**Campus delivery robot with a cooler**

**Who needs it and why**
- A university's robotics lab will build one for its own campus, to carry lunches and parcels between buildings.
- It is a wheeled robot that carries an insulated cooler with a lid. The lid stays locked on the way and opens on request.

**What it carries**
- 20 kg, in at least 40 litres.

**Where it goes**
- Paved paths in dry weather and sun, 0 to 35 °C.
- 1.5 m/s, also up ramps of 1 in 12; lips of 20 mm.
- 10 km in a three-hour shift.
- Doorways 800 mm clear.
- At most 1,050 mm long, and 850 mm high with the lid shut.
- At most 80 kg empty.

**What it must fit**
- Our 24 V, 8 A chargers with a three-pin XLR plug, which grounds its third pin.

**Safety**
- It sees obstacles over at least 180 degrees ahead.
- A touch of 25 N anywhere on its front bumper is noticed. The bumper survives 450 N at one end.
- Without power it holds itself on the ramp, yet staff can release it and push it.
- Emergency stop to ISO 13850.

**For teaching**
- Students can see the electronics at work without opening anything.

**Cost and making**
- One a year. Aim: 10,000 euros, with tooling and bought parts.
- The maker is a jobbing workshop. Hardened moulds and press tools are out of reach.
- Its press brake can't fold a channel deeper than one and a half times its inside width.

The designer's answer:

**What the path asks of the wheels**

I reckon with 70 kg empty and 90 kg laden, or 883 N. Rolling drag at 3 per cent is 26 N and a 1 in 12 ramp adds 74 N. On two driven 250 mm tyres that is 100 × 0.125 / 2 = 6.2 N m each. With the batteries low and the load above them, I estimate the laden centre of mass 180 mm behind the drive axle and 280 mm up. Each drive wheel then bears about 300 N. Each caster bears about 145 N when trailing, and 170 N when swung forward. For bumps I allow three times these.

**Driven wheels in front, a rocking beam behind**

Four driven wheels would scrub in every turn and need two more motors and brakes, which cost money that paved paths don't ask for. Two driven wheels and two casters steer by speed alone. The driven pair goes in front, so it meets a lip first and climbs under its own torque: 300 N × √(125² − 105²) mm = 20 N m a wheel.

On a rigid frame one of four wheels would lift on uneven paving. The casters therefore hang on a 40 × 50 tube that rocks 5 degrees each way about a 12 mm pin. Over 434 mm between the stems that is 38 mm of height.

Casters that both point outward reach 2 × (217 + 45 + 100) = 724 mm, the greatest width.

**Stacking the cooler above the batteries**

Lengthwise behind the batteries, the cooler would make the robot 275 + 372 + 650 = 1,297 mm long. Crosswise there it would fit, but its load would sit over the casters and leave the driven wheels less grip. So it goes on top, lengthwise. Two batteries stand low behind the post that carries it, and the electronics box lies on the front deck with its top at 348 mm. The cooler's underside follows at 356, and its handle ends at 772.

A 45 mm post carries the cooler's own 40 mm post inside it, held by one M8 cross bolt. Two printed supports steady the rear.

**Torque, gears and a wheel that hangs outside**

A 180 W brushed motor gives 0.34 N m at 5,000 rpm. A worm drive of 27:1 at 60 per cent would leave 5.6 N m, too little for the ramp. Two spur stages, 17 to 102 and 18 to 81 teeth, give 27:1 at about 92 per cent: 8.5 N m and 185 rpm, or 2.4 m/s. The driver's 30 A allows 28 N m for lips.

Spur gears can be driven backwards, so each motor's tail has a spring-applied brake of 0.8 N m, 21.6 N m at the wheel. Hand levers release both brakes for pushing.

The output shaft is also the axle. The wheel's middle lies 78 mm outside the 6004 bearing, and the bearings are 37 mm apart. A 900 N bump puts 900 × 78 / 37 = 1.9 kN on the inner 6001, against a static rating of about 2.4 kN. It holds, but a sideways force of about 140 N on the tyre at the same moment would use up the rest. The sideways force of a bump in a turn has to be worked out before release, and a larger tail bearing fitted if it is more than that.

Housing and cover are milled from 6061 blocks, since a casting needs a pattern. The gears are hobbed and case-hardened 16MnCr5, the axle is 42CrMo4, and hub and rim are turned aluminium.

**A frame of flat plates and sawn tube**

At one a year I use laser-cut S235 and box tube, welded and coated. Each 5 mm side plate is open below the axle, so that a complete gearmotor lifts in. Two webs under the battery pan carry the rear beam. A bump on both casters gives 870 N × 200 mm = 174 N m where the side rails end. There the two webs, 5 mm thick and 30 mm deep, would see 116 MPa even without the pan's help.

The beam's saddle is 48 mm deep and 45 mm wide inside, which the brake can fold. A fork 62 mm wide inside and 140 mm deep is beyond it, so two S355 legs are welded at the crown.

Shroud and battery cover are vacuum formed in ASA, which stands sun, with walls of about 3 mm and 3 degrees of draft.

**Seeing first, touching second**

The lidar stands on a tongue of the box top, ahead of the cooler. The cooler's end hides about 120 degrees behind it and leaves 240 free.

The lidar scans one plane about 390 mm up. Low things are left to a bumper of flat, laser-cut ASA plates, 656 mm wide and 58 to 114 mm above the floor. It has two halves, so the robot knows which side was struck. Each half slides 8 mm on two shoulder screws against two springs of about 0.48 N/mm, preloaded 12 mm: 12 N in the middle, less at an end.

An aluminium angle backs each half as far as its outer end. If it stopped 11 mm short, the bare plate there would see 450 N × 11 mm / 84 mm³ = 59 MPa, more than ASA stands. With 450 N at its end, 115 mm beyond the stop, the angle sees 450 N × 115 mm / 505 mm³ = 102 MPa, or about 124 because an angle also bends askew, against about 170 MPa at yield.

The brakes need about 0.3 m from 1.5 m/s, so 8 mm of bumper only senses contact. The controller therefore slows the robot with the free distance ahead of the bumper: 1.5 m/s from 1.5 m on, evenly less below that, and a stand at 0.2 m. The lidar measures that distance in its own plane only, so the bumper still strikes lower things at up to 1.5 m/s.

**A cooler that can be bolted**

A stock cooler would be cheaper. But its bolts would crush the soft walls, and the lock's screws would have nothing behind the liner. I have shell, liner and lid rotationally moulded in HDPE in simple moulds. Six spacers and the lock's steel plate go between the walls before the foam is poured. The lock's bolt is thrown by a spring and drawn by a solenoid. Four torque hinges hold the lid with 4.4 N m against an estimated 2.9, where three would leave only 3.3.

**Current, charge and stopping**

Ten kilometres take 26 N × 10 km = 72 Wh, or about 120 Wh at 60 per cent efficiency. Brakes, contactor and boards draw about 29 W, 86 Wh in three hours. Two 12 V, 34 Ah lead-acid batteries give 816 Wh, half of it usable. A 12 Ah pair would give 144 Wh, too little. A 55 Ah pair, at about 17 kg each, would take the robot to 83 kg. Lithium would be lighter, but the mass limit doesn't need it and the budget does without it.

A USB power bank on the front plate feeds computer and lidar: at most 15 W for three hours, 45 Wh of about 74.

Two stop buttons in series, the brake releases and a charger's plug all drop one armed circuit, and only a reset button restores it. One stop button is on the cooler's rear wall and one on its front wall, as someone in the robot's way couldn't reach a single one at the rear. The motors' and brakes' leads rise through one 32 mm duct in the deck. The cooler's four leads unplug at the box.

**Order of building and service**

The frame is welded and coated first. Gearmotors, wheels and beam follow, then batteries and cover, shroud, front plate and bumper, electronics box and cooler. To reach the batteries, undo the cross bolt, draw out its sleeve, undo two support screws and four plugs, and lift the cooler off. Two nuts then hold the battery cover, and the four leads that pass through it come off at the breaker, the motor driver and the fuse block.

**Check against the brief**

- Load: drive and bearings are reckoned with 20 kg; the cooler's floor and post are to be tested. Volume met, about 47 litres against 40.
- Doorway met, 724 mm of 800. Length met, 930 mm of 1,050. Height met, 772 mm of 850.
- Mass: 70 kg estimated, to be weighed.
- Speed and ramp: met, 8.5 N m against 6.2.
- Lip: torque suffices, 28 N m against 20; grip to be tested.
- Shift: about 210 Wh of 408, to be tested.
- Charger: met, an XLR socket behind a 10 A fuse.
- View: 240 degrees in the lidar's plane. Missed for all that isn't at the lidar's height: low things are only felt by the bumper, and what juts out above it escapes both.
- Touch: about 12 N plus the switch's own force, to be tested.
- 450 N: the angle holds at the bumper's very end, with about 124 MPa against 170. The printed mounts, and the carriers' inserts and glued joints, are to be tested.
- Holding on the ramp: met, 21.6 N m against 4.6. Release by hand: met, by a latching lever for each brake in the shroud's front window. The push, 26 N plus the drag of gears and motors, is to be tested.
- Emergency stop: a button at each end, 636 mm up, within the 0.6 to 1.7 m usual for it. ISO 13850 also asks for at least performance level c, which isn't shown: it must be worked out for the armed circuit, and the circuit is to be tested.
- Locked lid: met, the spring throws the bolt 7 mm into the strike. Insulation: 24 mm of foam in the walls, but the lid is hollow and insulates less; the lab must be asked whether that will do.
- Visible electronics: met through the clear acrylic of the front and right walls; the cooler covers most of the top.
- Dry weather and sun, 0 to 35 °C: to be tested, once the heat in the clear box on a sunny day at 35 °C is worked out. The box has open vents and isn't rainproof.
- Cost: not costed; quotes have to be added up against the 10,000 euros before release. Lead-acid batteries, brushed motors and flat-cut plates serve it; three moulds for one cooler work against it.

These weak spots need a cure:
- Something that juts out above the bumper, but not at the lidar's height, escapes both, and something low is struck at up to 1.5 m/s. A second sensor must watch the way ahead from floor to lid and slow the robot as the lidar does, fed by the main batteries, as computer and lidar can draw the power bank's full 3 A. Its kind, its place and its field of view are still to be worked out.
- The front plate is no step: 750 N in its middle gives about 530 MPa. A steep cover must leave no foothold, as a person on a stronger plate could still tip the robot, but it must keep the brake levers, the charging socket and the power bank within reach. Its shape, its fixing and its openings are still to be worked out.

The model below doesn't have the sensor and the cover yet. To do:
1. Choose the sensor, shape the cover and draw both in. Release waits for these two, as people could be hurt.
2. Before release, also work out the sideways force on the tail bearing, the armed circuit's performance level and the heat in the clear box, ask the lab about the lid's insulation, and add up the quotes.
3. Test the slowing before the robot meets people.

design.py (build123d, millimetres) builds the pieces and their assembly, and ends with product, the parts list, where each made piece names the folder of its shop programs. Its other words: bodies: what moves as one, the first standing still; joins: how the copies of a body hold; joints: a tree, each at 0 in the pose drawn; stops: copies that meet at the end of a range; couples: gears, screws, belts and cables; followers: pushed along until they touch; rolls: how it runs on the floor; springs: their two ends; cables: drawn only; order: each copy with the way it comes from, and how far; show: about six seconds of the product at work; along: threaded on before the wire is fixed; slings: cloth or cord fast to two bodies; carries: the load of its use; yearly: how many are made in a year; spec: the ratings, loads, sizes and flows of such a product; drives: what moves each axis; tools: tool points with their payload. Part 1 of 4:

FILE: design.py
"""The origin lies on the floor under the middle of the drive axle. The robot drives toward -y; +x is its left."""
import functools
import math

from build123d import *


SIDES = (1, -1)  # left, right
CORNERS = ((1, 1), (-1, 1), (-1, -1), (1, -1))
LEAD_IN = 0.5  # chamfer where a fit is entered
BASE = (Align.CENTER, Align.CENTER, Align.MIN)
HANG = (Align.CENTER, Align.CENTER, Align.MAX)
CLEAR, RIVET_HOLE = {2.5: 2.9, 3: 3.4, 4: 4.5, 5: 5.5, 6: 6.6, 8: 9}, 4.2  # clearance holes

# ---- Drive wheels
TYRE_D, TYRE_W, BEAD_D, BEAD_W, TREAD_BLOCKS = 250, 76, 127, 56, 48  # the bead seat of a 5 inch split rim; the hub's windows reach past a 4 inch one
TYRE_RINGS, CASTER_RINGS, RING_R = ((89, 37.5), (101, 36)), ((64, 24), (78, 24)), 1.2  # ribs round the sidewalls: radius, from the tyre's middle
AXLE_Z, TRACK = TYRE_D / 2, 540
BEAD_GRIP = 0.975  # a tyre's bore is this share of its rim
RIM_D, RIM_FACE, HUB_CROWN = 138, 34, 37
HUB_BOSS_D, HUB_BOSS_L, HUB_NUT_Z, HUB_POCKET_D = 36, 20, 12, 32
RIM_WEB, RIM_DISH_D = 14, 114
WINDOW_TURN, WINDOW_ROUND = 60, 6
WINDOW = [(28, 0, WINDOW_ROUND), (51.5, -13, WINDOW_ROUND), (53, 0, WINDOW_ROUND), (51.5, 13, WINDOW_ROUND)]
RIM_BOLT_R, RIM_BOLT_SEAT, RIM_BOLT_POCKET = 36, 20, 18

# ---- Rear beam and casters
BEAM_Y, BEAM_Z, BEAM_L, BEAM_W, BEAM_H, BEAM_WALL = 510, 258, 482, 40, 50, 2.5
BEAM_TOP = BEAM_Z + BEAM_H / 2
STEM_X, TRAIL = 217, 45
BRACE_X = (-150, -105, 105, 150)
CASTER_D, CASTER_W, CASTER_BEAD_D, CASTER_RIM_D = 200, 50, 92, 104
CASTER_WEB, CASTER_BOLT_R = 14, 30
FORK_T, FORK_BEND, FORK_W, FORK_TOP = 4, 6, 70, 224
FORK_DROP = FORK_TOP - CASTER_D / 2
FORK_LEG = [(-22, 0), (22, 0), (22, 45, 60), (58, 108, 40), (66, 136, 14), (34, 144, 14), (6, 104, 60), (-22, 40, 80)]
FORK_SLOTS = [((2, 42), (10, 62)), ((21, 84), (29, 99))]
STEM_D, STEM_SPIGOT_D, STEM_COLLAR_D, HEAD_TUBE_D = 12, 14, 28, 34
STEM_RISE = BEAM_Z - BEAM_H / 2 - FORK_TOP
SLEEVE_D, BUSH_D, BUSH_FLANGE, PIVOT_D = 22, 16, 2, 12
SADDLE_T, SADDLE_BEND, SADDLE_L, SADDLE_H, SADDLE_GAP = 6, 8, 90, 54, 4
SADDLE_RISE = 0.3  # on its stop the beam's corners lie in the bends, this far under the crown
SADDLE_W = BEAM_W + 2 * (BUSH_FLANGE + 0.5 + SADDLE_T)
SADDLE_TOP = BEAM_TOP + SADDLE_GAP + SADDLE_RISE + SADDLE_T
SADDLE_FRONT = BEAM_Y - SADDLE_W / 2
ROCK = round(math.degrees(math.acos(BEAM_H / 2 / math.hypot(BEAM_H / 2 + SADDLE_GAP, SADDLE_L / 2)) - math.atan2(SADDLE_L / 2, BEAM_H / 2 + SADDLE_GAP)), 1)

# ---- Shroud and battery cover
SKIN, DRAFT = 3, 3
LEAN = math.tan(math.radians(DRAFT))
SKIRT_Z, DECK_Z, SHROUD_REAR, SHROUD_HALF = 97, 250, 154, 303
FENDER, FENDER_X, ARCH_R = (-6, 118, 158), (206, 299), 143  # centre y, centre z, radius; inner and outer face at the skirt
BARREL, BARREL_X = (-20, 168, 82), 242  # barrel and cheeks run into the fenders, as a narrow gap would web in forming
BAND, BAND_X = (-26, 167, 80), (56, 108)
RIB, RIB_X = [(-106, 217), (-60, 248)], (134, 212)
CHEEK, CHEEK_X = [(-167, 169), (-66, 246)], (186, 236)
TOWER, TOWER_X = [(-135, 199), (-70, 246)], 45
FLAP_X, FLAP_TOP, FLAP_L = 278, 217, 78  # behind the wheel the fender narrows to a mud flap
WINDOW_W, WINDOW_TOP, SLOT_W, SLOT_TOP = 54, 184, 10, 160
NOTCH_X, NOTCH_W, NOTCH_TOP = 244, 36, 111  # in the front skirt of each fender
SOCKET_ALONG, SOCKET_D, SOCKET_FLANGE, SOCKET_FRAME, SOCKET_SCREWS = 24, 24, (26, 31), 4, ((-9.5, 12), (9.5, -12))
BREAKER_AT, BREAKER_SCREWS = (-258, -14, 278), ((0, -27), (0, 27))
COVER_Y, COVER_HALF, COVER_RIM, COVER_H = (156, 381), 156, 138, 160  # it hangs on the battery studs, 1 above the rails
COVER_THINNING = 0.25  # the sheet is blown to a dome before the plug rises into it, which thins the top this much more than the sides
COVER_TOP = COVER_RIM + COVER_H - COVER_THINNING
STRAP_Y, STRAP_W, STRAP_DEPTH, STRAP_END = 252, 40, 7, 261
COVER_PORTS, COVER_PORT_D = ((-45, 335), (-100, 305)), 20  # lead holes in the top, for M20 bushes
COVER_CLIPS = ((-100, 205, 0), (100, 312, 90))  # x, y, turn; they take the pull off the terminals

# ---- Electronics box
BOX_W, BOX_D, BOX_Y, PANE, FLOOR_GAP = 312, 187, -21.5, 4, 3
BOX_FLOOR = DECK_Z + FLOOR_GAP
WALL_H = 87
BOX_TOP = BOX_FLOOR + PANE + WALL_H
POST, POST_SKIN, POST_SLOT, POST_SCREW = 26, 3, 8, 11
PANE_INSET, PANE_END = POST_SKIN + 0.2, POST - POST_SLOT + 0.3
TAB_W, TAB_X = 50, 70
POST_SCREWS = [(a * (BOX_W / 2 - POST_SCREW), b * (BOX_D / 2 - POST_SCREW)) for a, b in CORNERS]
LIDAR_Y, LIDAR_W, LIDAR_H, LIDAR_HOLES = -147, 55.5, 51, 43  # RPLIDAR S1 foot
TONGUE_BLEND = 25
PORT_L, PORT_H, PORT_T, PORT_Y, PORT_Z = 116, 70, 4, -28, 297
PORT_SCREWS = [(a * (PORT_L / 2 - 5), b * (PORT_H / 2 - 5)) for a, b in CORNERS]
PORT_WINDOWS = [(-22, -4, 56, 24, 4), (34, -4, 10, 26, 1), (-42, 19, 3, 12, 1), (-12, 19, 3, 12, 1)]  # along, up, wide, high, corner
PORT_HOLES, PORT_FIELD = [(-27, 20, 6), (28, 20, 8)], 2  # leads are threaded through these from inside, bare end first; the field stands this proud
M8_SOCKET, SMA_SOCKET = (8, 11, 8, 12), (6.35, 8, 8, 9)  # panel sockets, IEC 61076-2-104 and SMA: thread, across flats, nose, shank
LOCK_SOCKET_AT, STOP_SOCKET_AT, FRONT_SOCKET_AT, SMA_AT = (-40, -5), (-50, 70), (40, 70), (-25, 70)  # the cooler's four leads unplug here

# ---- Bumper and footplate
BUMPER_Y, BUMPER_Z, BUMPER_HALF, BUMPER_H, BUMPER_T = -275, 86, 328, 56, 3
BUMPER_SEAM, BUMPER_TRAVEL = 114, 8
BUMPER_SPLIT = 2  # half the gap between the halves, whose inner ends close in when a post strikes both
MOUNT_X, MOUNT_W, MOUNT_H, MOUNT_WALL, MOUNT_DEPTH = 167, 110, 50, 4, 37
MOUNT_LOW, MOUNT_TOP, MOUNT_SHOULDER, MOUNT_TAIL = -18, 29, 12, (46, 78)  # the shoulder bears on the footplate's edge
CARRIER_W, CARRIER_T, CARRIER_BOSS, CHEEK_L = 140, 3, 9, 7
RAIL, RAIL_Z = (2 * (BUMPER_HALF - MOUNT_X), 25, 50, 3), 1 - BUMPER_H / 2  # angle behind the plates, out to their ends: long, deep, high, wall
CARRIER_Y = BUMPER_Y + BUMPER_T + RAIL[3]
MOUNT_Y = CARRIER_Y + CARRIER_T + CARRIER_BOSS + BUMPER_TRAVEL
GUIDE_X, GUIDE_Z, GUIDE_D, GUIDE_THREAD = 38, -4, 8, 11  # guides, springs and plunger lie level, near the plates' middle
GUIDE_BORE, GUIDE_LAND, GUIDE_SWING = GUIDE_D + 0.4, 3, 15  # behind a short land the bore widens to a level slot: a bumper that is struck at its end swings, but can't cock
GUIDE_RELIEF = 0.6  # each land is longer by this on its outer side, so the guides stay free when the bumper swings to its stop
GUIDE_HAUNCH = 2.5  # shortens the bridge that is printed over the slot
SPRING_X, SPRING_POCKET, SPRING_PEG = 21, (12.5, 7), 8.6  # pocket: across, deep
GUIDE_L, SPRING = BUMPER_TRAVEL + MOUNT_DEPTH, (0.8, 11, CARRIER_BOSS + BUMPER_TRAVEL + SPRING_POCKET[1])  # spring: wire, outside, fitted
SPRING_FREE, SPRING_COILS = 36, 7
MOUNT_SCREWS = [(a * 16, y) for y in (22, 68) for a in SIDES]
SWITCH_W, SWITCH_SCREWS, SWITCH_CHEEKS = 10, ((7.5, 14), (7.5, 23)), (6, 9)  # cheeks: under the screws' heads, round their threads
SWITCH_Y, SWITCH_Z, SWITCH_TAGS = (-8, 11), (-8, 28), (-2, 4)
FOOT_T, FOOT_TOP, FOOT_Y, FOOT_DROP, FOOT_FLANGE = 3, 93, (MOUNT_Y + MOUNT_SHOULDER, -142), 34, 55
FOOT_BOLTS = ((-184, 72), (-156, 72))
BANK, BANK_AT, BANK_TAPE = (166, 78, 22), (-89, -185), (110, 50, 3)

# ---- Cooler
COOLER_Y, COOLER_Z, COOLER_W, COOLER_L, COOLER_H, COOLER_R = 227, 356, 348, 650, 338, 46
KNEE_Z, KNEE_IN, FOOT_IN, FOOT_R = 230, 3, (15, 26), 37  # the walls lean in a little to the knee, and more below it
SHELL, INSULATED = 3, 27  # wall of each moulding; outside to liner
GROOVE_PITCH, GROOVES, GROOVE_W, GROOVE_DEPTH, GROOVE_FOOT, GROOVE_TOP = (63, 68), (5, 9), 3.5, 0.7, 24, COOLER_H - 1
GRIP_L, GRIP_DEPTH, GRIP_Z = 118, 9, 320
LID_Z, LID_H, LID_STEP, LID_PLUG, LID_GRIP = COOLER_H + SHELL, 38, 5, 14, 22
LUG_X, LUG_Z, LUG_SCREW, LUG_FLOOR = 75, 300, 15, 6
BADGE, BADGE_AT, BADGE_SCREW = (204, 36, 6), (142, 263), 90
HANDLE_Y, HANDLE_SPAN, HANDLE_H, HANDLE_RIVET, HANDLE_FOOT = -308, 102, 31, 15, 6
HINGE_Y, HINGE_X, HINGE_RIVET, LID_OPEN = (-238, -68, 68, 238), -COOLER_W / 2 - 5, (19, 20), 100
STAY_X, STAY_Y, STAY_Z, STAY = 21, 276, 296, (330, 20, 1)  # rivets in lid and liner; the strap between them is taut when the lid is open
LOCK_Y, LOCK_Z, LOCK_THROW, LOCK_SCREWS = -45, 296, 10, ((-16, -17), (16, -17), (-16, 17), (16, 17))
LOCK_WIRE, LOCK_PLATE = (-259, 205), (50, 50, 4)  # the wires' hole is potted with silicone
STRIKE_T, STRIKE_X, STRIKE_Y, STRIKE_RIVETS = 3, 119, -20, ((0, 14), (0, 32))  # it swings 6 clear of the liner
LID_PAD, LID_PAD_INSET, LID_PAD_TURN, LID_PAD_STEM = (28, 6, 4.5), 5, 25, 3  # a rubber buffer in each corner of the lid's gap, this far round from the end wall
STOP_Z, STOP_BOX, STOP_FLANGE, STOP_RIVETS = 280, (100, 62, 45), (100, 94, 3), [(a * 32, b * 39) for a, b in CORNERS]  # on the rear and front walls, 636 above the floor (ISO 13850)
STOP_BUTTON_X, RESET_X, STOP_GLAND = -20, 28, (0, -46, 14)
ANTENNA_AT, ANTENNA_D, ANTENNA_H, ANTENNA_EAR, ANTENNA_RIVETS = (-115, -130), 50, 15, 3, ((0, -33), (0, 33))  # face up on the lid
LEAD_D, CLIP_T, CLIP_REACH = 5, 1, 10  # the leads of stop and antenna, and their P-clips
FILL_Y, FILL_D, VENTS, VENT_D = 130, 20, [(a * 50, b * 250) for a, b in CORNERS], 3  # in the floor, for the foam
SPACER_SPIGOT, SPIGOT_LEAD_IN = (12, SHELL), 0.8  # a floor spacer goes right through shell and liner, and takes its bolt's squeeze: across, deep
SUPPORT_X, SUPPORT_Y, SUPPORT_L = 92, 446, 35
SUPPORT_BOLT_Y = SUPPORT_Y + 19

# ---- Frame
PLATE_X, PLATE_T, DECK_T = 200, 5, 3
PLATE_TOP = DECK_Z - SKIN - DECK_T
TUBE, TUBE_WALL, TUBE_R, RAIL_W, FRAME_Z = 45, 2, 4, 25, 92
POST_Y, POST_TOP, POST_BOLT_Z = 125, 348, 310
FRAME_TOP, CROSS_REAR = FRAME_Z + TUBE, POST_Y + TUBE / 2
DRAIN_D = 6  # through the cross tube under the seat post: it vents and drains both
SIDE_PLATE = [(-197, 59, 10), (-26, 59, 4), (-26, AXLE_Z + 26, 25.9), (26, AXLE_Z + 26, 25.9), (26, 82, 6), (151, 82, 6), (151, PLATE_TOP), (-10, PLATE_TOP), (-90, 185, 30), (-148, 103, 10), (-197, 103, 14)]
DECK_Y = (-8, 153)
PAN_T, PAN_H, PAN_HALF, PAN_FRONT, PAN_REAR = 3, 40, 140, 164, 372
REAR_TUBE_L, RAIL_END = 180, 355  # both end clear of a caster that swivels with the beam on its stop
WEB_T, WEB_X, KEEL, REAR_DECK_Y, REAR_DECK_HALF, WING_HALF = 5, 25, 30, 384, 84, 118
REAR_DECK_T, REAR_DECK_TOP = 4, 291
BOX_BOLTS = [(a * 118, y) for a in SIDES for y in (6, 44)]
DECK_SCREWS, WELD_NUT = ((-95, 132), (95, 132)), (10, 4, 7)  # DIN 929 M5: across flats, high, hole
DECK_NUTS = [*BOX_BOLTS, *DECK_SCREWS]
DUCT_AT, DUCT_D = (84, 28), 32
BATTERY, BATTERY_X, BATTERY_Y, STUD_Y = (130, 195, 165), 68.5, (PAN_FRONT + PAN_REAR) / 2, (295, 335)  # size U1
CLAMP_BAR, COUPLER_L, BATTERY_PAD = (44, 150, 5), 30, (100, 20, 5)  # the pads are squeezed to 3.5
FUSE_AT, FUSE_SCREWS = (-38, 410), ((-33, 28), (33, 28))
SEAT_PLATE, SEAT_PLATE_Y, SEAT_TUBE, SEAT_TUBE_L = (200, 164, 4), 160, 40, 90
SEAT_BOLTS = [(a * 80, SEAT_PLATE_Y + b * 65) for a, b in CORNERS]
FLOOR_BOLTS = SEAT_BOLTS + [(a * SUPPORT_X, SUPPORT_BOLT_Y) for a in SIDES]

# ---- Gearmotor. Its z runs outward from the side plate's inner face, its x from the axle to the motor.
GEAR_LEAN = 30
FAST, SLOW, BACKLASH = (0.7, 17, 102), (1, 18, 81), 0.06  # module, pinion, wheel: 6 x 4.5 = 27
COUNTER_X = SLOW[0] * (SLOW[1] + SLOW[2]) / 2
MOTOR_X = COUNTER_X + FAST[0] * (FAST[1] + FAST[2]) / 2
CASE_BACK, CASE_FLOOR, CASE_JOINT, CASE_WALL = -52, -41, -14, 10.5
CASE_ROOM = [(0, 0, 43.5), (COUNTER_X, 0, 38.5), (MOTOR_X, 0, 22.5), (COUNTER_X, 0, 38.5)]
CASE_OUTLINE = [(x, y, r + CASE_WALL) for x, y, r in CASE_ROOM]
EARS = [(-20, -60), (55, -56), (55, 56), (-20, 60)]
COVER_OUTLINE = [CASE_OUTLINE[0], *((x, y, 12) for x, y in EARS[:2]), CASE_OUTLINE[2], *((x, y, 12) for x, y in EARS[2:])]
CASE_SCREWS = [(x + (r + CASE_WALL / 2) * math.cos(math.radians(a)), s * (r + CASE_WALL / 2) * math.sin(math.radians(a))) for (x, _, r), a in zip(CASE_ROOM, (140, 77, 35)) for s in SIDES]
DOWELS = [(0, s * (CASE_ROOM[0][2] + CASE_WALL / 2)) for s in SIDES]
SPIGOT_D, SPIGOT_L, SEAL = 50, 10, (20, 35, 7)
BEARINGS = {"608": (8, 22, 7), "6001": (12, 28, 8), "6004": (20, 42, 12)}
END_FLOAT = 0.2  # of each shaft, between the floors of its two bearing seats
MOTOR_D, MOTOR_L, MOTOR_PILOT, BRAKE_L = 63, 105, 25, 30
MOTOR_SCREWS = [(18 * a / math.sqrt(2), 18 * b / math.sqrt(2)) for a, b in CORNERS]
BRAKE_SCREWS = [(25 * a / math.sqrt(2), 25 * b / math.sqrt(2)) for a, b in CORNERS]
RELEASE, RELEASE_W, RELEASE_T = [(28, -10.5), (48, -10.5), (66, -27), (92, -27)], 12, 3  # a brake's cranked hand lever: radius, z
ENCODER_SCREWS = ((0, 22), (0, -22))
FAST_Z, SLOW_Z, PINION_Z = (-39.5, -31.5), (-31, -15), (-31.5, -15)
WHEEL_Z = TRACK / 2 - PLATE_X
AXLE_D, AXLE_END, AXLE_TAIL, COUNTER_SEAT = 17, WHEEL_Z + 32, -49, 10
MAGNET, HOLDER_SEAT, HOLDER_HEAD, MAGNET_GAP = (6, 2.5), (6.1, 5), (10, 6.5), 1  # across, long; the brass holder keeps the magnet 4 off the steel
SUPPORT_WASHER, SEAT_OVER = (17.05, 24, 1.5), 0.004  # DIN 988; a bearing seat's radius is ground this much over, k5
AXLE_SHOULDER = WHEEL_Z - HUB_BOSS_L - SUPPORT_WASHER[2]
GEAR_KEY, HUB_KEY = (6, 14, -23, 6.5), (5, 25, 66, 5.5)  # DIN 6885 A: wide, long, middle, keyseat floor from the axis

# ---- Inside the box, placed from the box's middle
BOARD, BOARD_AT, STANDOFF = (140, 80, 1.6), (58, -38), 8
BOARD_HOLES = [(a * 63, b * 33) for a, b in CORNERS]
MCU_AT, GPS_AT, IMU_AT = (5, 10), (48, 8), (44, -25)
PLUG_ROW = (("right brake", -51.5), ("left brake", -35.5), ("stop", -22), ("coil", -10), ("lock", 17), ("right bumper", 26))  # the gap is the lane of the microcontroller's USB plug
PLUGS = {"supply": (-64, 18), "left encoder": (32, 33), "right encoder": (48, 33), "serial": (-64, -22), "left bumper": (63, -21), "inhibit": (23.5, -8), **{name: (x, -31) for name, x in PLUG_ROW}}
DRIVER_AT, DRIVER_HOLES = (-80, -38), [(a * 45, b * 35) for a, b in CORNERS]
PI_AT, PI_SCREWS = (5, 50), ((-29, 0), (29, 0))
RELAY_AT, RELAY_SCREW = (-78, 42), (0, 24)
DIODE_AT, DIODE_SCREWS, DIODE_POLES = (-120, 46), ((-15, 0), (15, 0)), ((0, -6), (0, 6))  # SOT-227
FEED_HOLE = (18, 41, 25)  # along, up, across, in the right wall

# ---- Turned profiles, (radius, z)
TAIL_R, JOURNAL_R, COUNTER_R = (BEARINGS[name][0] / 2 + SEAT_OVER for name in ("6001", "6004", "608"))
TRACK_R, JOURNAL_END = SEAL[0] / 2 - 0.02, CASE_JOINT + BEARINGS["6004"][2]  # the bearing slides over the seal's track, and is tight on its own seat only
AXLE_PROFILE = [(0, AXLE_TAIL), (5.5, AXLE_TAIL), (TAIL_R, AXLE_TAIL + LEAD_IN), (TAIL_R, CASE_FLOOR), (7.5, CASE_FLOOR), (7.5, -35), (11.5, -35), (12, -34.5), (12, SLOW_Z[0]), (JOURNAL_R, SLOW_Z[0]), (JOURNAL_R, JOURNAL_END), (TRACK_R, JOURNAL_END),
                (TRACK_R, AXLE_SHOULDER - LEAD_IN), (TRACK_R - LEAD_IN, AXLE_SHOULDER), (AXLE_D / 2 - 0.01, AXLE_SHOULDER), (AXLE_D / 2 - 0.01, 80.5), (8, 81), (4.8, 81), (4.8, 84.15), (6, 84.15), (6, AXLE_END - 1.2), (4.8, AXLE_END), (0, AXLE_END)]
COUNTER_PROFILE = [(0, -48), (3.5, -48), (COUNTER_R, -47.5), (COUNTER_R, CASE_FLOOR), (4.6, CASE_FLOOR), (COUNTER_SEAT / 2 + 0.015, CASE_FLOOR + 0.4), (COUNTER_SEAT / 2 + 0.015, PINION_Z[0]), (10, PINION_Z[0]), (10, PINION_Z[1]),
                   (5, PINION_Z[1]), (5, CASE_JOINT), (COUNTER_R, CASE_JOINT), (COUNTER_R, -7.5), (3.5, -7), (0, -7)]
HUB_PROFILE = [(9, -HUB_BOSS_L), (HUB_BOSS_D / 2 - 0.5, -HUB_BOSS_L), (HUB_BOSS_D / 2 - 0.02, 0.5 - HUB_BOSS_L), (HUB_BOSS_D / 2 - 0.02, 0), (BEAD_D / 2 - 1, 0), (BEAD_D / 2, 1), (BEAD_D / 2, BEAD_W / 2), (RIM_D / 2, RIM_FACE - 3), (RIM_D / 2, RIM_FACE),
               (20, HUB_CROWN), (HUB_POCKET_D / 2, HUB_CROWN), (HUB_POCKET_D / 2, HUB_NUT_Z), (AXLE_D / 2, HUB_NUT_Z), (AXLE_D / 2, 0.5 - HUB_BOSS_L)]
RIM_PROFILE = [(HUB_BOSS_D / 2 + 0.5, 0), (BEAD_D / 2 - 1, 0), (BEAD_D / 2, 1), (BEAD_D / 2, BEAD_W / 2), (RIM_D / 2, RIM_FACE - 3), (RIM_D / 2, RIM_FACE), (RIM_DISH_D / 2 + 2, RIM_FACE), (RIM_DISH_D / 2, RIM_WEB), (HUB_BOSS_D / 2, RIM_WEB), (HUB_BOSS_D / 2, 0.5)]
CASTER_HUB_PROFILE = [(8, 0), (CASTER_BEAD_D / 2 - 1, 0), (CASTER_BEAD_D / 2, 1), (CASTER_BEAD_D / 2, 17), (CASTER_RIM_D / 2, 20), (CASTER_RIM_D / 2, 23), (44, 23), (40, CASTER_WEB), (11.5, CASTER_WEB), (10.97, CASTER_WEB - 0.5), (10.97, CASTER_WEB - 7), (8, CASTER_WEB - 7)]
STEM_END = STEM_RISE + BEAM_H + 20
STEM_PROFILE = [(0, -FORK_T), (STEM_SPIGOT_D / 2 - 0.5, -FORK_T), (STEM_SPIGOT_D / 2, 0.5 - FORK_T), (STEM_SPIGOT_D / 2, 0), (STEM_COLLAR_D / 2, 0), (STEM_COLLAR_D / 2, 5), (STEM_COLLAR_D / 2 - 1, 6), (7.5, 6), (7.5, STEM_RISE), (STEM_D / 2, STEM_RISE),
                (STEM_D / 2, STEM_END - 1.2), (4.8, STEM_END), (0, STEM_END)]
HEAD_SEAT, HEAD_SEAT_L, HEAD_BORE = BEARINGS["6001"][1] / 2 - 0.005, BEARINGS["6001"][2], 24
HEAD_TUBE_PROFILE = [(HEAD_SEAT + 0.4, 0), (HEAD_TUBE_D / 2, 0), (HEAD_TUBE_D / 2, BEAM_H), (HEAD_SEAT + 0.4, BEAM_H), (HEAD_SEAT, BEAM_H - 0.4), (HEAD_SEAT, BEAM_H - HEAD_SEAT_L), (HEAD_BORE / 2, BEAM_H - HEAD_SEAT_L),
                     (HEAD_BORE / 2, HEAD_SEAT_L), (HEAD_SEAT, HEAD_SEAT_L), (HEAD_SEAT, 0.4)]
PIN_RELIEF, PIN_END = SADDLE_W + 2, SADDLE_W + 14
PIN_PROFILE = [(0, -5), (9.5, -5), (10, -4.5), (10, 0), (PIVOT_D / 2 - 0.02, 0), (PIVOT_D / 2 - 0.02, SADDLE_W - 0.4), (PIVOT_D / 2 - 0.4, SADDLE_W), (3.15, SADDLE_W), (3.15, PIN_RELIEF), (4, PIN_RELIEF), (4, PIN_END - 0.85), (3.15, PIN_END), (0, PIN_END)]
AXLE_SPACER, BEARING_SPACER = (8.2, 12, FORK_W / 2 - FORK_T - CASTER_WEB), (8.2, 12, 2 * (CASTER_WEB - 7))  # bore, outside, long
BRACE_SPACER, POST_SLEEVE, SLEEVE_HOLE, POST_LEAD_IN = (6, 8, BEAM_H - 2), (9, 12, TUBE), 12.5, 1.2
FLOOR_SPACER, PIVOT_SLEEVE, STEM_SPACER = (6.6, 20, INSULATED - SHELL), (BUSH_D, SLEEVE_D, BEAM_W), (12.2, 15, BEAM_H - 2 * HEAD_SEAT_L)
SPIGOT_R = SPACER_SPIGOT[0] / 2 - 0.1
SPACER_END = [(SPIGOT_R - SPIGOT_LEAD_IN, -SPACER_SPIGOT[1]), (SPIGOT_R, SPIGOT_LEAD_IN - SPACER_SPIGOT[1]), (SPIGOT_R, 0), (FLOOR_SPACER[1] / 2, 0)]
HOLDER_R = HOLDER_SEAT[0] / 2 - 0.025
HOLDER_PROFILE = [(0, 4), (HOLDER_R - LEAD_IN, 4), (HOLDER_R, 4 - LEAD_IN), (HOLDER_R, 0), (HOLDER_HEAD[0] / 2, 0), (HOLDER_HEAD[0] / 2, -HOLDER_HEAD[1]), (0, -HOLDER_HEAD[1])]


# ---- Sketches that many pieces share

def outline(points, plane=Plane.XY):
    """A polygon; a third number rounds that corner."""
    with BuildSketch() as sketch:
        Polygon(*(p[:2] for p in points), align=None)
        for x, y, *radius in points:
            if radius:
                fillet(sketch.vertices().sort_by_distance((x, y, 0))[0], radius[0])
    face = sketch.face()
    return plane * (face if face.normal_at().Z > 0 else -face)


def half_section(profile):
    return outline(profile, Plane.XZ)


def belt(circles, plane=Plane.XY):
    """The outline of a belt round circles (x, y, radius), which are listed counter-clockwise."""
    pairs = list(zip(circles, circles[1:] + circles[:1]))
    normals = [math.atan2(b[1] - a[1], b[0] - a[0]) - math.acos((a[2] - b[2]) / math.dist(a[:2], b[:2])) for a, b in pairs]
    rim = lambda c, angle: (c[0] + c[2] * math.cos(angle), c[1] + c[2] * math.sin(angle))
    with BuildSketch() as sketch:
        with BuildLine():
            for (a, b), on, off in zip(pairs, normals, normals[1:] + normals[:1]):
                Line(rim(a, on), rim(b, on))
                ThreePointArc(rim(b, on), rim(b, on + (off - on) % math.tau / 2), rim(b, off))
        make_face()
    return plane * sketch.face()


def channel(width, height, thick, bend, plane):
    """The section of a folded U whose back lies on the sketch's x axis."""
    with BuildSketch() as sketch:
        with Locations((0, height)):
            RectangleRounded(width, 2 * height, bend + thick)
            RectangleRounded(width - 2 * thick, 2 * (height - thick), bend, mode=Mode.SUBTRACT)
            Rectangle(width, height, align=(Align.CENTER, Align.MIN), mode=Mode.SUBTRACT)
    return plane * sketch.face()


def tube_section(w, h, wall, plane=Plane.XY):
    with BuildSketch() as sketch:
        RectangleRounded(w, h, TUBE_R)
        RectangleRounded(w - 2 * wall, h - 2 * wall, TUBE_R - wall, mode=Mode.SUBTRACT)
    return plane * sketch.face()


def gear_outline(module, teeth, z):
    """Involute teeth of 20 degrees, with a tooth on +x."""
    pitch, alpha = module * teeth / 2, math.radians(20)
    base, root, tip = pitch * math.cos(alpha), pitch - 1.25 * module, pitch + module
    involute = lambda r: math.tan(math.acos(min(base / r, 1))) - math.acos(min(base / r, 1))
    half = lambda r: (math.pi * module / 2 - BACKLASH) / (2 * pitch) + involute(pitch) - involute(r)
    low = max(base, root)
    edges = []
    for k in range(teeth):
        at = lambda r, side, k=k: Vector(r, 0, z).rotate(Axis.Z, math.degrees(k * math.tau / teeth + side * half(r)))
        for side in SIDES:
            edges.append(Edge.make_three_point_arc(at(low, side), at((low + tip) / 2, side), at(tip, side)))
            if low > root:
                edges.append(Edge.make_line(at(root, side), at(low, side)))
        edges += [Edge.make_line(at(tip, -1), at(tip, 1)), Edge.make_line(at(root, 1), at(root, -1, k + 1))]
    return Face(Wire(edges))


def facing(origin, z_dir, x_dir=None):
    """The place of something whose own z points along z_dir."""
    return Plane(origin, x_dir=x_dir, z_dir=z_dir).location


def make_sleeve(bore, outside, length):
    with BuildPart() as sleeve:
        with BuildSketch():
            Circle(outside / 2)
            Circle(bore / 2, mode=Mode.SUBTRACT)
        extrude(amount=length)
    return sleeve.part


def make_turned(profile):
    with BuildPart() as piece:
        revolve(half_section(profile), Axis.Z)
    return piece.part


# ---- Shroud: blocks with draft, each a side outline between two faces. With a wall, the same blocks give the tool.

def block(side_outline, x0, x1, radius, wall, below):
    """One hump of a formed cover; x0 and x1 are its faces at the skirt. It reaches `below` under the skirt."""
    foot, high = SKIRT_Z - below, 400
    lean = lambda z: (z - SKIRT_Z) * LEAN + wall
    with BuildPart() as hump:
        extrude(Plane.YZ.offset(x0 - 20) * (offset(side_outline, -wall) if wall else side_outline), x1 - x0 + 40, dir=(1, 0, 0))
        extrude(outline([(x0 + lean(foot), foot), (x1 - lean(foot), foot), (x1 - lean(high), high), (x0 + lean(high), high)], Plane.XZ), 600, both=True, mode=Mode.INTERSECT)
        for way, r in zip((-1, 1), radius):
            face = max(hump.faces().filter_by(GeomType.PLANE), key=lambda f: way * f.normal_at().X)
            if r:
                fillet([e for e in face.edges() if e.center().Z > foot + 1], r - wall)
    return hump.part


def arch(centre_y, centre_z, radius, runs_on=None):
    """A round crest on drafted legs; with runs_on, its top goes on flat to that y."""
    rim = lambda angle: (centre_y + radius * math.cos(math.radians(angle)), centre_z + radius * math.sin(math.radians(angle)))
    front, rear = rim(180 - DRAFT), rim(DRAFT)
    with BuildSketch() as sketch:
        with BuildLine():
            toe = (front[0] - front[1] * LEAN, 0)
            if runs_on:
                ThreePointArc(front, rim(135), rim(90))
                Polyline(rim(90), (runs_on, centre_z + radius), (runs_on, 0), toe, front)
            else:
                ThreePointArc(front, rim(90), rear)
                Polyline(rear, (rear[0] + rear[1] * LEAN, 0), toe, front)
        make_face()
    return sketch.sketch


def ramp(points, radius):
    """A drafted front, a slope and a flat top that ends inside the barrel."""
    (y0, z0), (y1, z1) = points
    with BuildSketch() as sketch:
        add(outline([(y0 - z0 * LEAN, 0), (30, 0), (30 - z1 * LEAN, z1, radius), (y1, z1, 20), (y0, z0, radius)]))
    return sketch.sketch


@functools.cache
def shroud_form(wall=0, below=10):
    """The shroud as one solid. The deck and the wheel arches run on past the trim lines."""
    half = [block(arch(*FENDER), *FENDER_X, (20, 12), wall, below),
            block(arch(*FENDER[:2], ARCH_R), FENDER_X[1] - 40, SHROUD_HALF + 30, (0, 0), wall, below),
            block(arch(*BAND), *BAND_X, (6, 6), wall, below),
            block(ramp(RIB, 9), *RIB_X, (7, 7), wall, below),
            block(ramp(CHEEK, 9), *CHEEK_X, (7, 7), wall, below)]
    x, y, z = BREAKER_AT
    with BuildPart() as pad:
        extrude(outline([(x + a * (28 - wall), y + b * (42 - wall), 9 - wall) for a, b in CORNERS], Plane.XY.offset(z - wall)), -30, taper=-DRAFT)
        fillet(pad.edges().group_by(Axis.Z)[-1], 4 - wall)
    with BuildPart() as form:
        add(block(arch(*BARREL, runs_on=SHROUD_REAR + 30), -BARREL_X, BARREL_X, (8, 8), wall, below))
        add(block(ramp(TOWER, 9), -TOWER_X, TOWER_X, (7, 7), wall, below))
        for hump in half:
            add([hump, hump.mirror(Plane.YZ)])
        add(pad.part)
    return form.part


def tower_slope():
    """The face of the tower that holds the charging socket; its y points up the slope."""
    (y0, z0), (y1, z1) = TOWER
    up = Vector(0, y1 - y0, z1 - z0).normalized()
    return Plane(Vector(0, y0, z0) + up * SOCKET_ALONG, x_dir=(1, 0, 0), z_dir=(0, -up.Z, up.Y))


SHROUD_HOLES = [(*at, CLEAR[5] + 1) for at in DECK_NUTS] + [(*DUCT_AT, DUCT_D)]
SLOT_X, POST_NOTCH = PLATE_X + PLATE_T / 2, TUBE + 4


def make_shroud():
    with BuildPart() as shroud:
        add(shroud_form())
        add(shroud_form(SKIN, 12), mode=Mode.SUBTRACT)
        extrude(outline([(-SHROUD_HALF, -200), (SHROUD_HALF, -200), (SHROUD_HALF, SHROUD_REAR), (-SHROUD_HALF, SHROUD_REAR)], Plane.XY.offset(SKIRT_Z)), 200, mode=Mode.INTERSECT)
        with BuildSketch(Plane.XZ.offset(-TOWER[0][0] - 10)):
            with Locations((0, SKIRT_Z)):
                RectangleRounded(WINDOW_W, 2 * (WINDOW_TOP - SKIRT_Z), 5)
        extrude(amount=30, mode=Mode.SUBTRACT)
        with BuildSketch(Plane.XZ.offset(-CHEEK[0][0] - 10)):
            with Locations(*((s * SLOT_X, SKIRT_Z) for s in SIDES)):
                SlotOverall(2 * (SLOT_TOP - SKIRT_Z), SLOT_W, rotation=90)
            with Locations(*((s * NOTCH_X, SKIRT_Z) for s in SIDES)):
                RectangleRounded(NOTCH_W, 2 * (NOTCH_TOP - SKIRT_Z), SLOT_W / 2)
        extrude(amount=30, mode=Mode.SUBTRACT)
        with Locations(*((s * SHROUD_HALF, SHROUD_REAR, FLAP_TOP) for s in SIDES)):
            Box(2 * (SHROUD_HALF - FLAP_X), 2 * FLAP_L, FLAP_TOP, align=HANG, mode=Mode.SUBTRACT)
        with BuildSketch(Plane.XY.offset(DECK_Z)):
            for x, y, d in SHROUD_HOLES:
                with Locations((x, y)):
                    Circle(d / 2)
            with Locations((0, POST_Y + 20)):
                RectangleRounded(POST_NOTCH, POST_NOTCH + 40, 5)
        extrude(amount=2 * SKIN, both=True, mode=Mode.SUBTRACT)
        with BuildSketch(tower_slope()):
            Circle(SOCKET_D / 2)
            with Locations(*SOCKET_SCREWS):
                Circle(CLEAR[3] / 2)
        extrude(amount=2 * SKIN, both=True, mode=Mode.SUBTRACT)
        with Locations(BREAKER_AT), Locations(*BREAKER_SCREWS):
            Hole(CLEAR[4] / 2, 8)
    return shroud.part


COVER_MID = sum(COVER_Y) / 2


@functools.cache
def cover_form(wall=0, below=0):
    """The battery cover as one solid, its rim at z = 0: two humps with a channel for a carrying strap between them."""
    lean = below * LEAN - wall
    with BuildPart() as form:
        with BuildSketch(Plane.XY.offset(-below)):
            RectangleRounded(2 * (COVER_HALF + lean), COVER_Y[1] - COVER_Y[0] + 2 * lean, 32 + lean)
        extrude(amount=COVER_H + below - (wall or COVER_THINNING), taper=DRAFT)
        fillet(form.edges().group_by(Axis.Z)[-1], 20 - wall)
        whole = form.part.shell()
        top, end = COVER_H - STRAP_DEPTH - wall, STRAP_END - COVER_RIM - wall
        high, low = (COVER_HALF - z * LEAN - STRAP_DEPTH - wall for z in (top, end))
        strap = [(-200, end), (-low, end), (-high, top, 14 - wall), (high, top, 14 - wall), (low, end), (200, end), (200, 200), (-200, 200)]
        extrude(outline(strap, Plane.XZ.offset(COVER_MID - STRAP_Y)), STRAP_W / 2 + wall, both=True, mode=Mode.SUBTRACT)
        banks = [f for f in form.faces().filter_by(Plane.XZ)] + [f for f in form.faces().filter_by(Plane.XY) if abs(f.center().Z - end) < 0.01]
        fillet([e for f in banks for e in f.edges() if whole.distance_to(e @ 0.5) < 0.01], 6 - wall)
    return form.part


COVER_HOLES = [(0, y - COVER_MID, 7) for y in STUD_Y] + [(x, y - COVER_MID, COVER_PORT_D + 0.5) for x, y in COVER_PORTS]


def make_battery_cover():
    with BuildPart() as cover:
        add(cover_form())
        add(cover_form(SKIN, 2), mode=Mode.SUBTRACT)
        for x, y, d in COVER_HOLES:
            with Locations((x, y, COVER_H)):
                Hole(d / 2, 8)
    return cover.part


# ---- Cooler. Its pieces stand on the middle of its underside.

def half_size(z, inset=0):
    """Half the width and half the length of the cooler at a height."""
    lean = [KNEE_IN * (COOLER_H - z) / (COOLER_H - KNEE_Z) if z >= KNEE_Z else foot + (KNEE_IN - foot) * z / KNEE_Z for foot in FOOT_IN]
    return COOLER_W / 2 - lean[0] - inset, COOLER_L / 2 - lean[1] - inset


def plan(w, l, radius, z):
    with BuildSketch(Plane.XY.offset(z)) as sketch:
        RectangleRounded(2 * w, 2 * l, radius)
    return sketch.sketch


def cooler_wall(way, along, z, inset=0):
    """A plane on the wall that looks toward `way`, (x, y): its z points out of the cooler, its y up the wall."""
    reach = lambda h: half_size(h, inset)[abs(way[1])]
    out, across = Vector(*way), Vector(-way[1], way[0])
    return Plane(out * reach(z) + Vector(abs(way[1]), abs(way[0])) * along + Vector(0, 0, z), x_dir=across, z_dir=out - Vector(0, 0, reach(z + 1) - reach(z)))


def cooler_floor(x, y):
    """A plane on the underside: its z points out of the cooler."""
    return Plane((x, y, 0), x_dir=(-1, 0, 0), z_dir=(0, 0, -1))


@functools.cache
def tub(inset, top=COOLER_H):
    with BuildPart() as form:
        loft([plan(*half_size(z, inset), COOLER_R - inset, z) for z in (inset, KNEE_Z, top)], ruled=True)
        fillet(form.edges().group_by(Axis.Z)[0], FOOT_R - inset)
    return form.part


def grooves(wall):
    """The upright V grooves of the four walls; with a wall, the ridges that they raise inside."""
    cuts = []
    for k, way in ((0, (0, 1)), (0, (0, -1)), (1, (1, 0)), (1, (-1, 0))):
        out, along = Vector(*way), Vector(1 - k, k)
        for n in range(GROOVES[k]):
            sections = []
            for z, lift in ((GROOVE_FOOT, 0), (KNEE_Z, 0), (GROOVE_TOP - 12, 0), (GROOVE_TOP, 1.2 * GROOVE_DEPTH)):  # it runs out under the rim
                at = out * half_size(z, wall - lift)[1 - k] + along * ((n - GROOVES[k] // 2) * GROOVE_PITCH[k] * half_size(z, COOLER_R)[k] / half_size(COOLER_H, COOLER_R)[k]) + Vector(0, 0, z)
                root = [at - out * GROOVE_DEPTH + along * s * 0.4 * wall for s in ((-1, 1) if wall else (0,))]
                sections.append(Wire.make_polygon([*root, *(at + out * GROOVE_DEPTH + along * s * (GROOVE_W + 1.6 * wall) for s in SIDES)]))
            cuts.append(Solid.make_loft(sections, ruled=True))
    return cuts


def finger_recess(z0, z1, wall=0):
    with BuildPart() as recess:
        with BuildSketch(Plane.XY.offset(z0)):
            with Locations((COOLER_W / 2 + 20, 0)):
                RectangleRounded(2 * (GRIP_DEPTH + 20 + wall), GRIP_L + 2 * wall, 6 + wall)
        extrude(amount=z1 - z0)
        if wall:
            fillet(recess.edges().filter_by(Plane.XY), wall)
    return recess.part


@functools.cache
def shell_form(wall=0, top=COOLER_H):
    with BuildPart() as form:
        add(tub(wall, top))
        add(grooves(wall), mode=Mode.SUBTRACT)
        add(finger_recess(GRIP_Z - wall, top + 5, wall), mode=Mode.SUBTRACT)
        if wall:  # the melt fills the inside corner round the recess
            with BuildSketch(Plane.YZ.offset(half_size(GRIP_Z, wall)[0] - 1)):
                with Locations((0, GRIP_Z - wall)):
                    Rectangle(GRIP_L + 2 * wall, 2 * (top - GRIP_Z), align=(Align.CENTER, Align.MIN))
            extrude(amount=wall, taper=-45, mode=Mode.SUBTRACT)
    return form.part


LUG_SEATS = [cooler_wall((0, way), s * LUG_X, LUG_Z) for way in (-1, 1) for s in SIDES]
BADGE_SEAT, WIRE_SEAT = cooler_wall((1, 0), *BADGE_AT), cooler_wall((1, 0), *LOCK_WIRE)
LOCK_SEAT = cooler_wall((1, 0), LOCK_Y, LOCK_Z, INSULATED + SHELL)
HINGE_SEATS = [cooler_wall((-1, 0), y, LID_Z - HINGE_RIVET[1]) for y in HINGE_Y]
STAY_SEATS = [cooler_wall((0, s), STAY_X, STAY_Z, INSULATED + SHELL) for s in SIDES]
STAY_HEADS = [Plane((STAY_X, s * STAY_Y, -LID_PLUG), z_dir=(0, 0, -1)) for s in SIDES]
PAD_SEATS = [Plane(Pos(a * (COOLER_W / 2 - COOLER_R), b * (COOLER_L / 2 - COOLER_R), LID_Z) * Rot(Z=-a * b * LID_PAD_TURN) * Pos(0, b * (COOLER_R - LID_PAD_INSET))) for a, b in CORNERS]
STOP_SEAT, FRONT_STOP_SEAT, FILL_SEAT = cooler_wall((0, 1), 0, STOP_Z), cooler_wall((0, -1), 0, STOP_Z), cooler_floor(0, FILL_Y)
CLIP_SEATS = [cooler_wall((0, 1), CLIP_REACH, 110), cooler_floor(CLIP_REACH, 200), cooler_floor(-102, 70), *(cooler_wall((-1, 0), -155, z) for z in (260, 90)), cooler_wall((0, -1), -CLIP_REACH, 60)]  # three for the rear stop's lead, two for the antenna's, one for the front stop's
FLOOR_HOLES = [(Plane((x, y - COOLER_Y, 0)), 0, 0, SPACER_SPIGOT[0]) for x, y in FLOOR_BOLTS]
# Drilled holes: seat, across, up, diameter
WALL_HOLES = ([(seat, 0, LUG_SCREW, CLEAR[4]) for seat in LUG_SEATS] + [(BADGE_SEAT, s * BADGE_SCREW, 0, CLEAR[3]) for s in SIDES] + [(WIRE_SEAT, 0, 0, 5)]
              + [(seat, s * HINGE_RIVET[0], 0, RIVET_HOLE) for seat in HINGE_SEATS for s in SIDES] + [(seat, u, v, RIVET_HOLE) for seat in (STOP_SEAT, FRONT_STOP_SEAT) for u, v in STOP_RIVETS] + [(seat, 0, 0, RIVET_HOLE) for seat in CLIP_SEATS])
SHELL_HOLES = WALL_HOLES + FLOOR_HOLES + [(FILL_SEAT, 0, 0, FILL_D)] + [(cooler_floor(*at), 0, 0, VENT_D) for at in VENTS]
LINER_HOLES = ([(LOCK_SEAT, u, v, CLEAR[3]) for u, v in LOCK_SCREWS] + [(seat, 0, 0, RIVET_HOLE) for seat in STAY_SEATS] + [(WIRE_SEAT.offset(-INSULATED), 0, 0, 5)]
               + [(seat.offset(INSULATED), u, v, d) for seat, u, v, d in FLOOR_HOLES] + [(seat, 0, 0, LID_PAD_STEM) for seat in PAD_SEATS])

LID_HOLES = ([(Plane((-COOLER_W / 2, y, HINGE_RIVET[1]), x_dir=(0, -1, 0), z_dir=(-1, 0, 0)), s * HINGE_RIVET[0], 0, RIVET_HOLE) for y in HINGE_Y for s in SIDES]
             + [(Plane((0, HANDLE_Y, LID_H)), s * HANDLE_SPAN / 2, HANDLE_RIVET, RIVET_HOLE) for s in SIDES] + [(seat, 0, 0, RIVET_HOLE) for seat in STAY_HEADS]
             + [(Plane((STRIKE_X, STRIKE_Y, -LID_PLUG), x_dir=(-1, 0, 0), z_dir=(0, 0, -1)), u, v, RIVET_HOLE) for u, v in STRIKE_RIVETS] + [(Plane((*ANTENNA_AT, LID_H)), u, v, RIVET_HOLE) for u, v in ANTENNA_RIVETS])


def drills(holes):
    return [Solid.make_cylinder(d / 2, 12, Plane(seat.from_local_coords((u, v, -6)), z_dir=seat.z_dir)) for seat, u, v, d in holes]


def make_cooler_shell():
    with BuildPart() as shell:
        add(shell_form())
        add(shell_form(SHELL, COOLER_H + 1), mode=Mode.SUBTRACT)
        add(drills(SHELL_HOLES), mode=Mode.SUBTRACT)
    return shell.part


def liner_flange():
    with BuildSketch(Plane.XY.offset(COOLER_H)) as sketch:
        RectangleRounded(COOLER_W - 1, COOLER_L - 1, COOLER_R - 0.5)
        with Locations((COOLER_W / 2 + 20, 0)):
            RectangleRounded(2 * (GRIP_DEPTH + 20.5), GRIP_L + 1, 6.5, mode=Mode.SUBTRACT)
    return sketch.sketch


def make_cooler_liner():
    with BuildPart() as liner:
        add(tub(INSULATED))
        extrude(liner_flange(), SHELL)
        add(tub(INSULATED + SHELL, LID_Z + 1), mode=Mode.SUBTRACT)
        fillet(liner.faces().sort_by(Axis.Z)[-1].inner_wires()[0].edges(), 3.5)
        add(drills(LINER_HOLES), mode=Mode.SUBTRACT)
    return liner.part


def make_insulation():  # it is drawn with pockets where it flows round nuts and rivets
    with BuildPart() as foam:
        add(shell_form(SHELL, COOLER_H))
        add(tub(INSULATED, COOLER_H + 1), mode=Mode.SUBTRACT)
        with Locations(*(seat.origin for seat, *_ in FLOOR_HOLES)):
            Cylinder(FLOOR_SPACER[1] / 2, INSULATED + 1, align=BASE, mode=Mode.SUBTRACT)
        with Locations(*PAD_SEATS):
            Cylinder(LID_PAD_STEM, 7, align=HANG, mode=Mode.SUBTRACT)
        with Locations(FILL_SEAT):
            Cylinder(FILL_D / 2 + 1, 9, align=HANG, mode=Mode.SUBTRACT)
        for seat, u, v, _ in WALL_HOLES:
            with Locations(seat * Pos(u, v)):
                Cylinder(6.5, 11, align=HANG, mode=Mode.SUBTRACT)
        with Locations(*STAY_SEATS):
            Cylinder(6.5, 9, align=BASE, mode=Mode.SUBTRACT)
        with Locations(LOCK_SEAT):
            Box(*LOCK_PLATE[:2], SHELL + LOCK_PLATE[2], align=BASE, mode=Mode.SUBTRACT)
            with Locations(*LOCK_SCREWS):
                Cylinder(2, 9, align=BASE, mode=Mode.SUBTRACT)
        with Locations(WIRE_SEAT):
            Cylinder(2.5, INSULATED + 2, align=HANG, mode=Mode.SUBTRACT)
    return foam.part


@functools.cache
def lid_form(wall=0):
    """The lid as one solid. It rests on the liner's flange at z = 0, and its plug reaches into the liner."""
    w, l, r = COOLER_W / 2 - wall, COOLER_L / 2 - wall, COOLER_R - wall
    land, plug = 12 - wall * (1 - math.tan(math.pi / 8)), INSULATED + SHELL + 3
    with BuildPart() as form:
        extrude(plan(w, l, r, LID_STEP + wall), LID_H - LID_STEP - 2 * wall)
        fillet(form.edges().group_by(Axis.Z)[-1], 8 - wall)
        fillet(form.edges().group_by(Axis.Z)[0], 3.5 - wall / 2)  # the melt fills the inside of this corner
        for inset, radius, z, root, flare in ((land, r - land, 0, LID_STEP, 45), (plug, r - plug + 3, -LID_PLUG, 0, 0)):
            extrude(plan(w - inset, l - inset, radius, z + wall), root - z + 0.5, taper=-flare)
            fillet(form.faces().filter_by(Plane.XY).sort_by_distance((w - inset + 7, 0, root + wall))[0].inner_wires()[0].edges(), 1 + wall)
            fillet(form.edges().group_by(Axis.Z)[0], 6 - wall)
        with Locations(*((0, y, -LID_PLUG - 8) for y in (-180, -60, 60, 180))):  # stiffening beads
            Cylinder(12 + wall, 180, rotation=(0, 90, 0), mode=Mode.SUBTRACT)
            with Locations((90, 0), (-90, 0)):
                Sphere(12 + wall, mode=Mode.SUBTRACT)
        add(finger_recess(-5, LID_GRIP + wall, wall), mode=Mode.SUBTRACT)
        if wall:  # the melt fills the inside corner round the recess
            with BuildSketch(Plane.YZ.offset(w - 1)):
                Rectangle(GRIP_L + 2 * wall, LID_GRIP + wall, align=(Align.CENTER, Align.MIN))
            extrude(amount=wall, taper=-45, mode=Mode.SUBTRACT)
    return form.part


def make_lid():
    with BuildPart() as lid:
        add(lid_form())
        add(lid_form(SHELL), mode=Mode.SUBTRACT)
        add(drills(LID_HOLES), mode=Mode.SUBTRACT)
    return lid.part


def make_lid_pad():
    r = LID_PAD_STEM / 2
    with BuildPart() as pad:
        Box(*LID_PAD, align=BASE)
        fillet(pad.edges().filter_by(Axis.X).group_by(Axis.Z)[-1], 2.5)
        revolve(half_section([(0, 0), (r, 0), (r, -SHELL), (r + 0.4, -SHELL), (r - 0.5, -SHELL - 3), (0, -SHELL - 3)]), Axis.Z)  # barbed stem
    return pad.part


def make_handle():
    with BuildPart() as handle:
        with BuildLine(Plane.XZ) as path:
            FilletPolyline((-HANDLE_SPAN / 2, 0), (-HANDLE_SPAN / 2, HANDLE_H), (HANDLE_SPAN / 2, HANDLE_H), (HANDLE_SPAN / 2, 0), radius=8)
        with BuildSketch():
            with Locations((-HANDLE_SPAN / 2, 0)):
                Circle(4.5)
        sweep(path=path.line)
        with Locations((0, 0, HANDLE_H)):
            Cylinder(6, HANDLE_SPAN - 18, rotation=(0, 90, 0))
        with BuildSketch():  # feet
            with Locations(*((s * HANDLE_SPAN / 2, HANDLE_RIVET / 2 + 2) for s in SIDES)):
                SlotCenterToCenter(HANDLE_RIVET + 2, 14, rotation=90)
            with Locations(*((s * HANDLE_SPAN / 2, HANDLE_RIVET) for s in SIDES)):
                Circle(CLEAR[4] / 2, mode=Mode.SUBTRACT)
        extrude(amount=HANDLE_FOOT)
    return handle.part


def make_lug():
    with BuildPart() as lug:
        with BuildSketch():
            RectangleRounded(18, 48, 5)
        extrude(amount=14)
        fillet(lug.edges().group_by(Axis.Z)[-1], 3)
        with Locations((0, LUG_SCREW, 14)):
            CounterBoreHole(CLEAR[4] / 2, 4.5, 14 - LUG_FLOOR)
    return lug.part


def make_stay():
    """A strap from the lid's plug to the liner's rear wall. With the lid shut it hangs in a loop."""
    length, wide, thick = STAY
    wall = lambda z: (half_size(z, INSULATED + SHELL + thick / 2)[1], z)
    top, run, span = LID_Z - LID_PLUG - thick / 2, 12, 18
    low = (top + STAY_Z + run + span - 8 - length) / 2
    with BuildPart() as stay:
        with BuildSketch(Plane.YZ):
            with BuildLine():
                FilletPolyline((STAY_Y + 9, top), (STAY_Y - run, top), (STAY_Y - run, low), (STAY_Y - run + span, low), wall(STAY_Z - 14), wall(STAY_Z + 9), radius=6)
                offset(amount=thick / 2, side=Side.BOTH)
            make_face()
        extrude(amount=wide / 2, both=True)
        for seat in (STAY_SEATS[0].location, Pos(0, 0, LID_Z) * STAY_HEADS[0].location):
            with Locations(Pos(-STAY_X, 0) * seat):
                Cylinder(RIVET_HOLE / 2, 4 * thick, mode=Mode.SUBTRACT)
    return stay.part


def make_name_plate():
    length, high, thick = BADGE
    with BuildPart() as plate:
        Box(length, high, thick, align=BASE)
        field = lambda x0, x1: outline([(x0, 4 - high / 2), (x1, 4 - high / 2), (x1 + 14, high / 2 - 4), (x0 + 14, high / 2 - 4)], Plane.XY.offset(thick))
        extrude([field(-96, 8), field(14, 20), field(26, 32), field(38, 84)], -0.8, mode=Mode.SUBTRACT)
        with Locations(*((s * BADGE_SCREW, 0) for s in SIDES)):
            Cylinder(2, 4.2, align=BASE, mode=Mode.SUBTRACT)
    return plate.part


SUPPORT_H = COOLER_Z - REAR_DECK_TOP


def make_support(side):
    """Stands on the rear deck; its x is 0 at its two screws, its y at its front face."""
    with BuildPart() as support:
        extrude(outline([(-30, 0), (21, 0), (-3, 45), (-3, SUPPORT_H), (-52, SUPPORT_H), (-52, 45)], Plane.XZ), -5)
        with Locations((-1, 5, 0)):
            Box(42, SUPPORT_L - 5, SUPPORT_H, align=(Align.CENTER, Align.MIN, Align.MIN))
        with BuildSketch(Plane.YZ.offset(20)):
            with Locations((12, SUPPORT_H / 2), (27, SUPPORT_H / 2)):
                Rectangle(10, SUPPORT_H - 8)
        extrude(amount=-8, mode=Mode.SUBTRACT)
        with Locations((0, SUPPORT_BOLT_Y - SUPPORT_Y, 9), (0, SUPPORT_BOLT_Y - SUPPORT_Y, SUPPORT_H - 9)):
            Cylinder(3.5, 18, mode=Mode.SUBTRACT)
        if side < 0:
            mirror(about=Plane.YZ, mode=Mode.REPLACE)
    return support.part


def make_left_support():
    return make_support(1)


def make_right_support():
    return make_support(-1)


# ---- Wheels. Their z runs along the axle, from the middle of the tyre.

def sidewall_rings(rings):
    return [Pos(0, 0, s * z) * Solid.make_torus(r, RING_R) for r, z in rings for s in SIDES]


def make_drive_tyre():
    r, w = TYRE_D / 2, TYRE_W / 2
    half = [(BEAD_GRIP * BEAD_D / 2, BEAD_W / 2), (RIM_D / 2, RIM_FACE - 3), (RIM_D / 2 + 1, RIM_FACE), (88, w + 1, 40), (r - 11, w - 4, 16), (r - 3, 17), (r - 6, 16.5), (r - 5.5, 14), (r - 2, 13.5), (r, 1.5), (r - 3, 1.2)]
    with BuildPart() as tyre:
        revolve(half_section(half + [(p[0], -p[1], *p[2:]) for p in reversed(half)]), Axis.Z)
        notch = [(r + 2, 3), (r - 3, 3), (r - 6.5, 18), (r - 12, 27), (r - 20, w - 4), (r - 22, w + 2), (r + 2, w + 2)]
        cut = Solid.extrude(outline(notch, Plane.XZ.offset(-1.6)), (0, -3.2, 0))
        add([c.rotate(Axis.Z, (k + shift) * 360 / TREAD_BLOCKS) for k in range(TREAD_BLOCKS) for c, shift in ((cut, 0), (cut.mirror(Plane.XY), 0.5))], mode=Mode.SUBTRACT)
        add(sidewall_rings(TYRE_RINGS))
    return tyre.part


RIM_BOLTS = [(RIM_BOLT_R * math.cos(math.radians(a)), RIM_BOLT_R * math.sin(math.radians(a))) for a in range(WINDOW_TURN - 45, 360, 90)]
HUB_KEYWAY = AXLE_D / 2 + 2.3


def make_wheel_hub():
    with BuildPart() as hub:
        revolve(half_section(HUB_PROFILE), Axis.Z)
        extrude([Rot(Z=WINDOW_TURN + 90 * k) * belt(WINDOW) for k in range(4)], 50, both=True, mode=Mode.SUBTRACT)
        with Locations(*((x, y, HUB_CROWN) for x, y in RIM_BOLTS)):
            CounterBoreHole(CLEAR[8] / 2, RIM_BOLT_POCKET / 2, HUB_CROWN - RIM_BOLT_SEAT)
        with Locations((0, 0, -HUB_BOSS_L)):  # keyway
            Box(HUB_KEYWAY, HUB_KEY[0], HUB_BOSS_L + HUB_NUT_Z, align=(Align.MIN, Align.CENTER, Align.MIN), mode=Mode.SUBTRACT)
    return hub.part


def make_inner_rim():
    with BuildPart() as rim:
        revolve(half_section(RIM_PROFILE), Axis.Z)
        with Locations(*((x, -y) for x, y in RIM_BOLTS)):
            Hole(4)
    return rim.part


def make_hub_cap():
    return make_turned([(0, 1.5), (17, 1.5), (18.5, 0.6), (18.5, 0), (HUB_POCKET_D / 2 + 0.5, 0), (HUB_POCKET_D / 2 + 0.5, -5), (15.5, -6), (13, -6), (13, 0), (0, 0)])


def make_caster_tyre():
    r, w = CASTER_D / 2, CASTER_W / 2
    ribs = [p for z, drop in ((15.5, 5.6), (9.5, 2), (3.2, 0.3)) for p in ((r - drop - 0.4, z + 0.8), (r - drop - 1.8, z), (r - drop + 0.1, z - 0.8))]
    half = [(BEAD_GRIP * CASTER_BEAD_D / 2, 17), (CASTER_RIM_D / 2, 20), (CASTER_RIM_D / 2 + 1, 22), (70, w + 0.5, 40), (r - 13, w - 2, 14), *ribs]
    with BuildPart() as tyre:
        revolve(half_section(half + [(r, 0)] + [(p[0], -p[1], *p[2:]) for p in reversed(half)]), Axis.Z)
        add(sidewall_rings(CASTER_RINGS))
    return tyre.part


CASTER_BOLTS = [(a * CASTER_BOLT_R / math.sqrt(2), b * CASTER_BOLT_R / math.sqrt(2)) for a, b in CORNERS]


def make_caster_hub():
    with BuildPart() as hub:
        revolve(half_section(CASTER_HUB_PROFILE), Axis.Z)
        with Locations(*CASTER_BOLTS):
            Hole(CLEAR[5] / 2)
    return hub.part
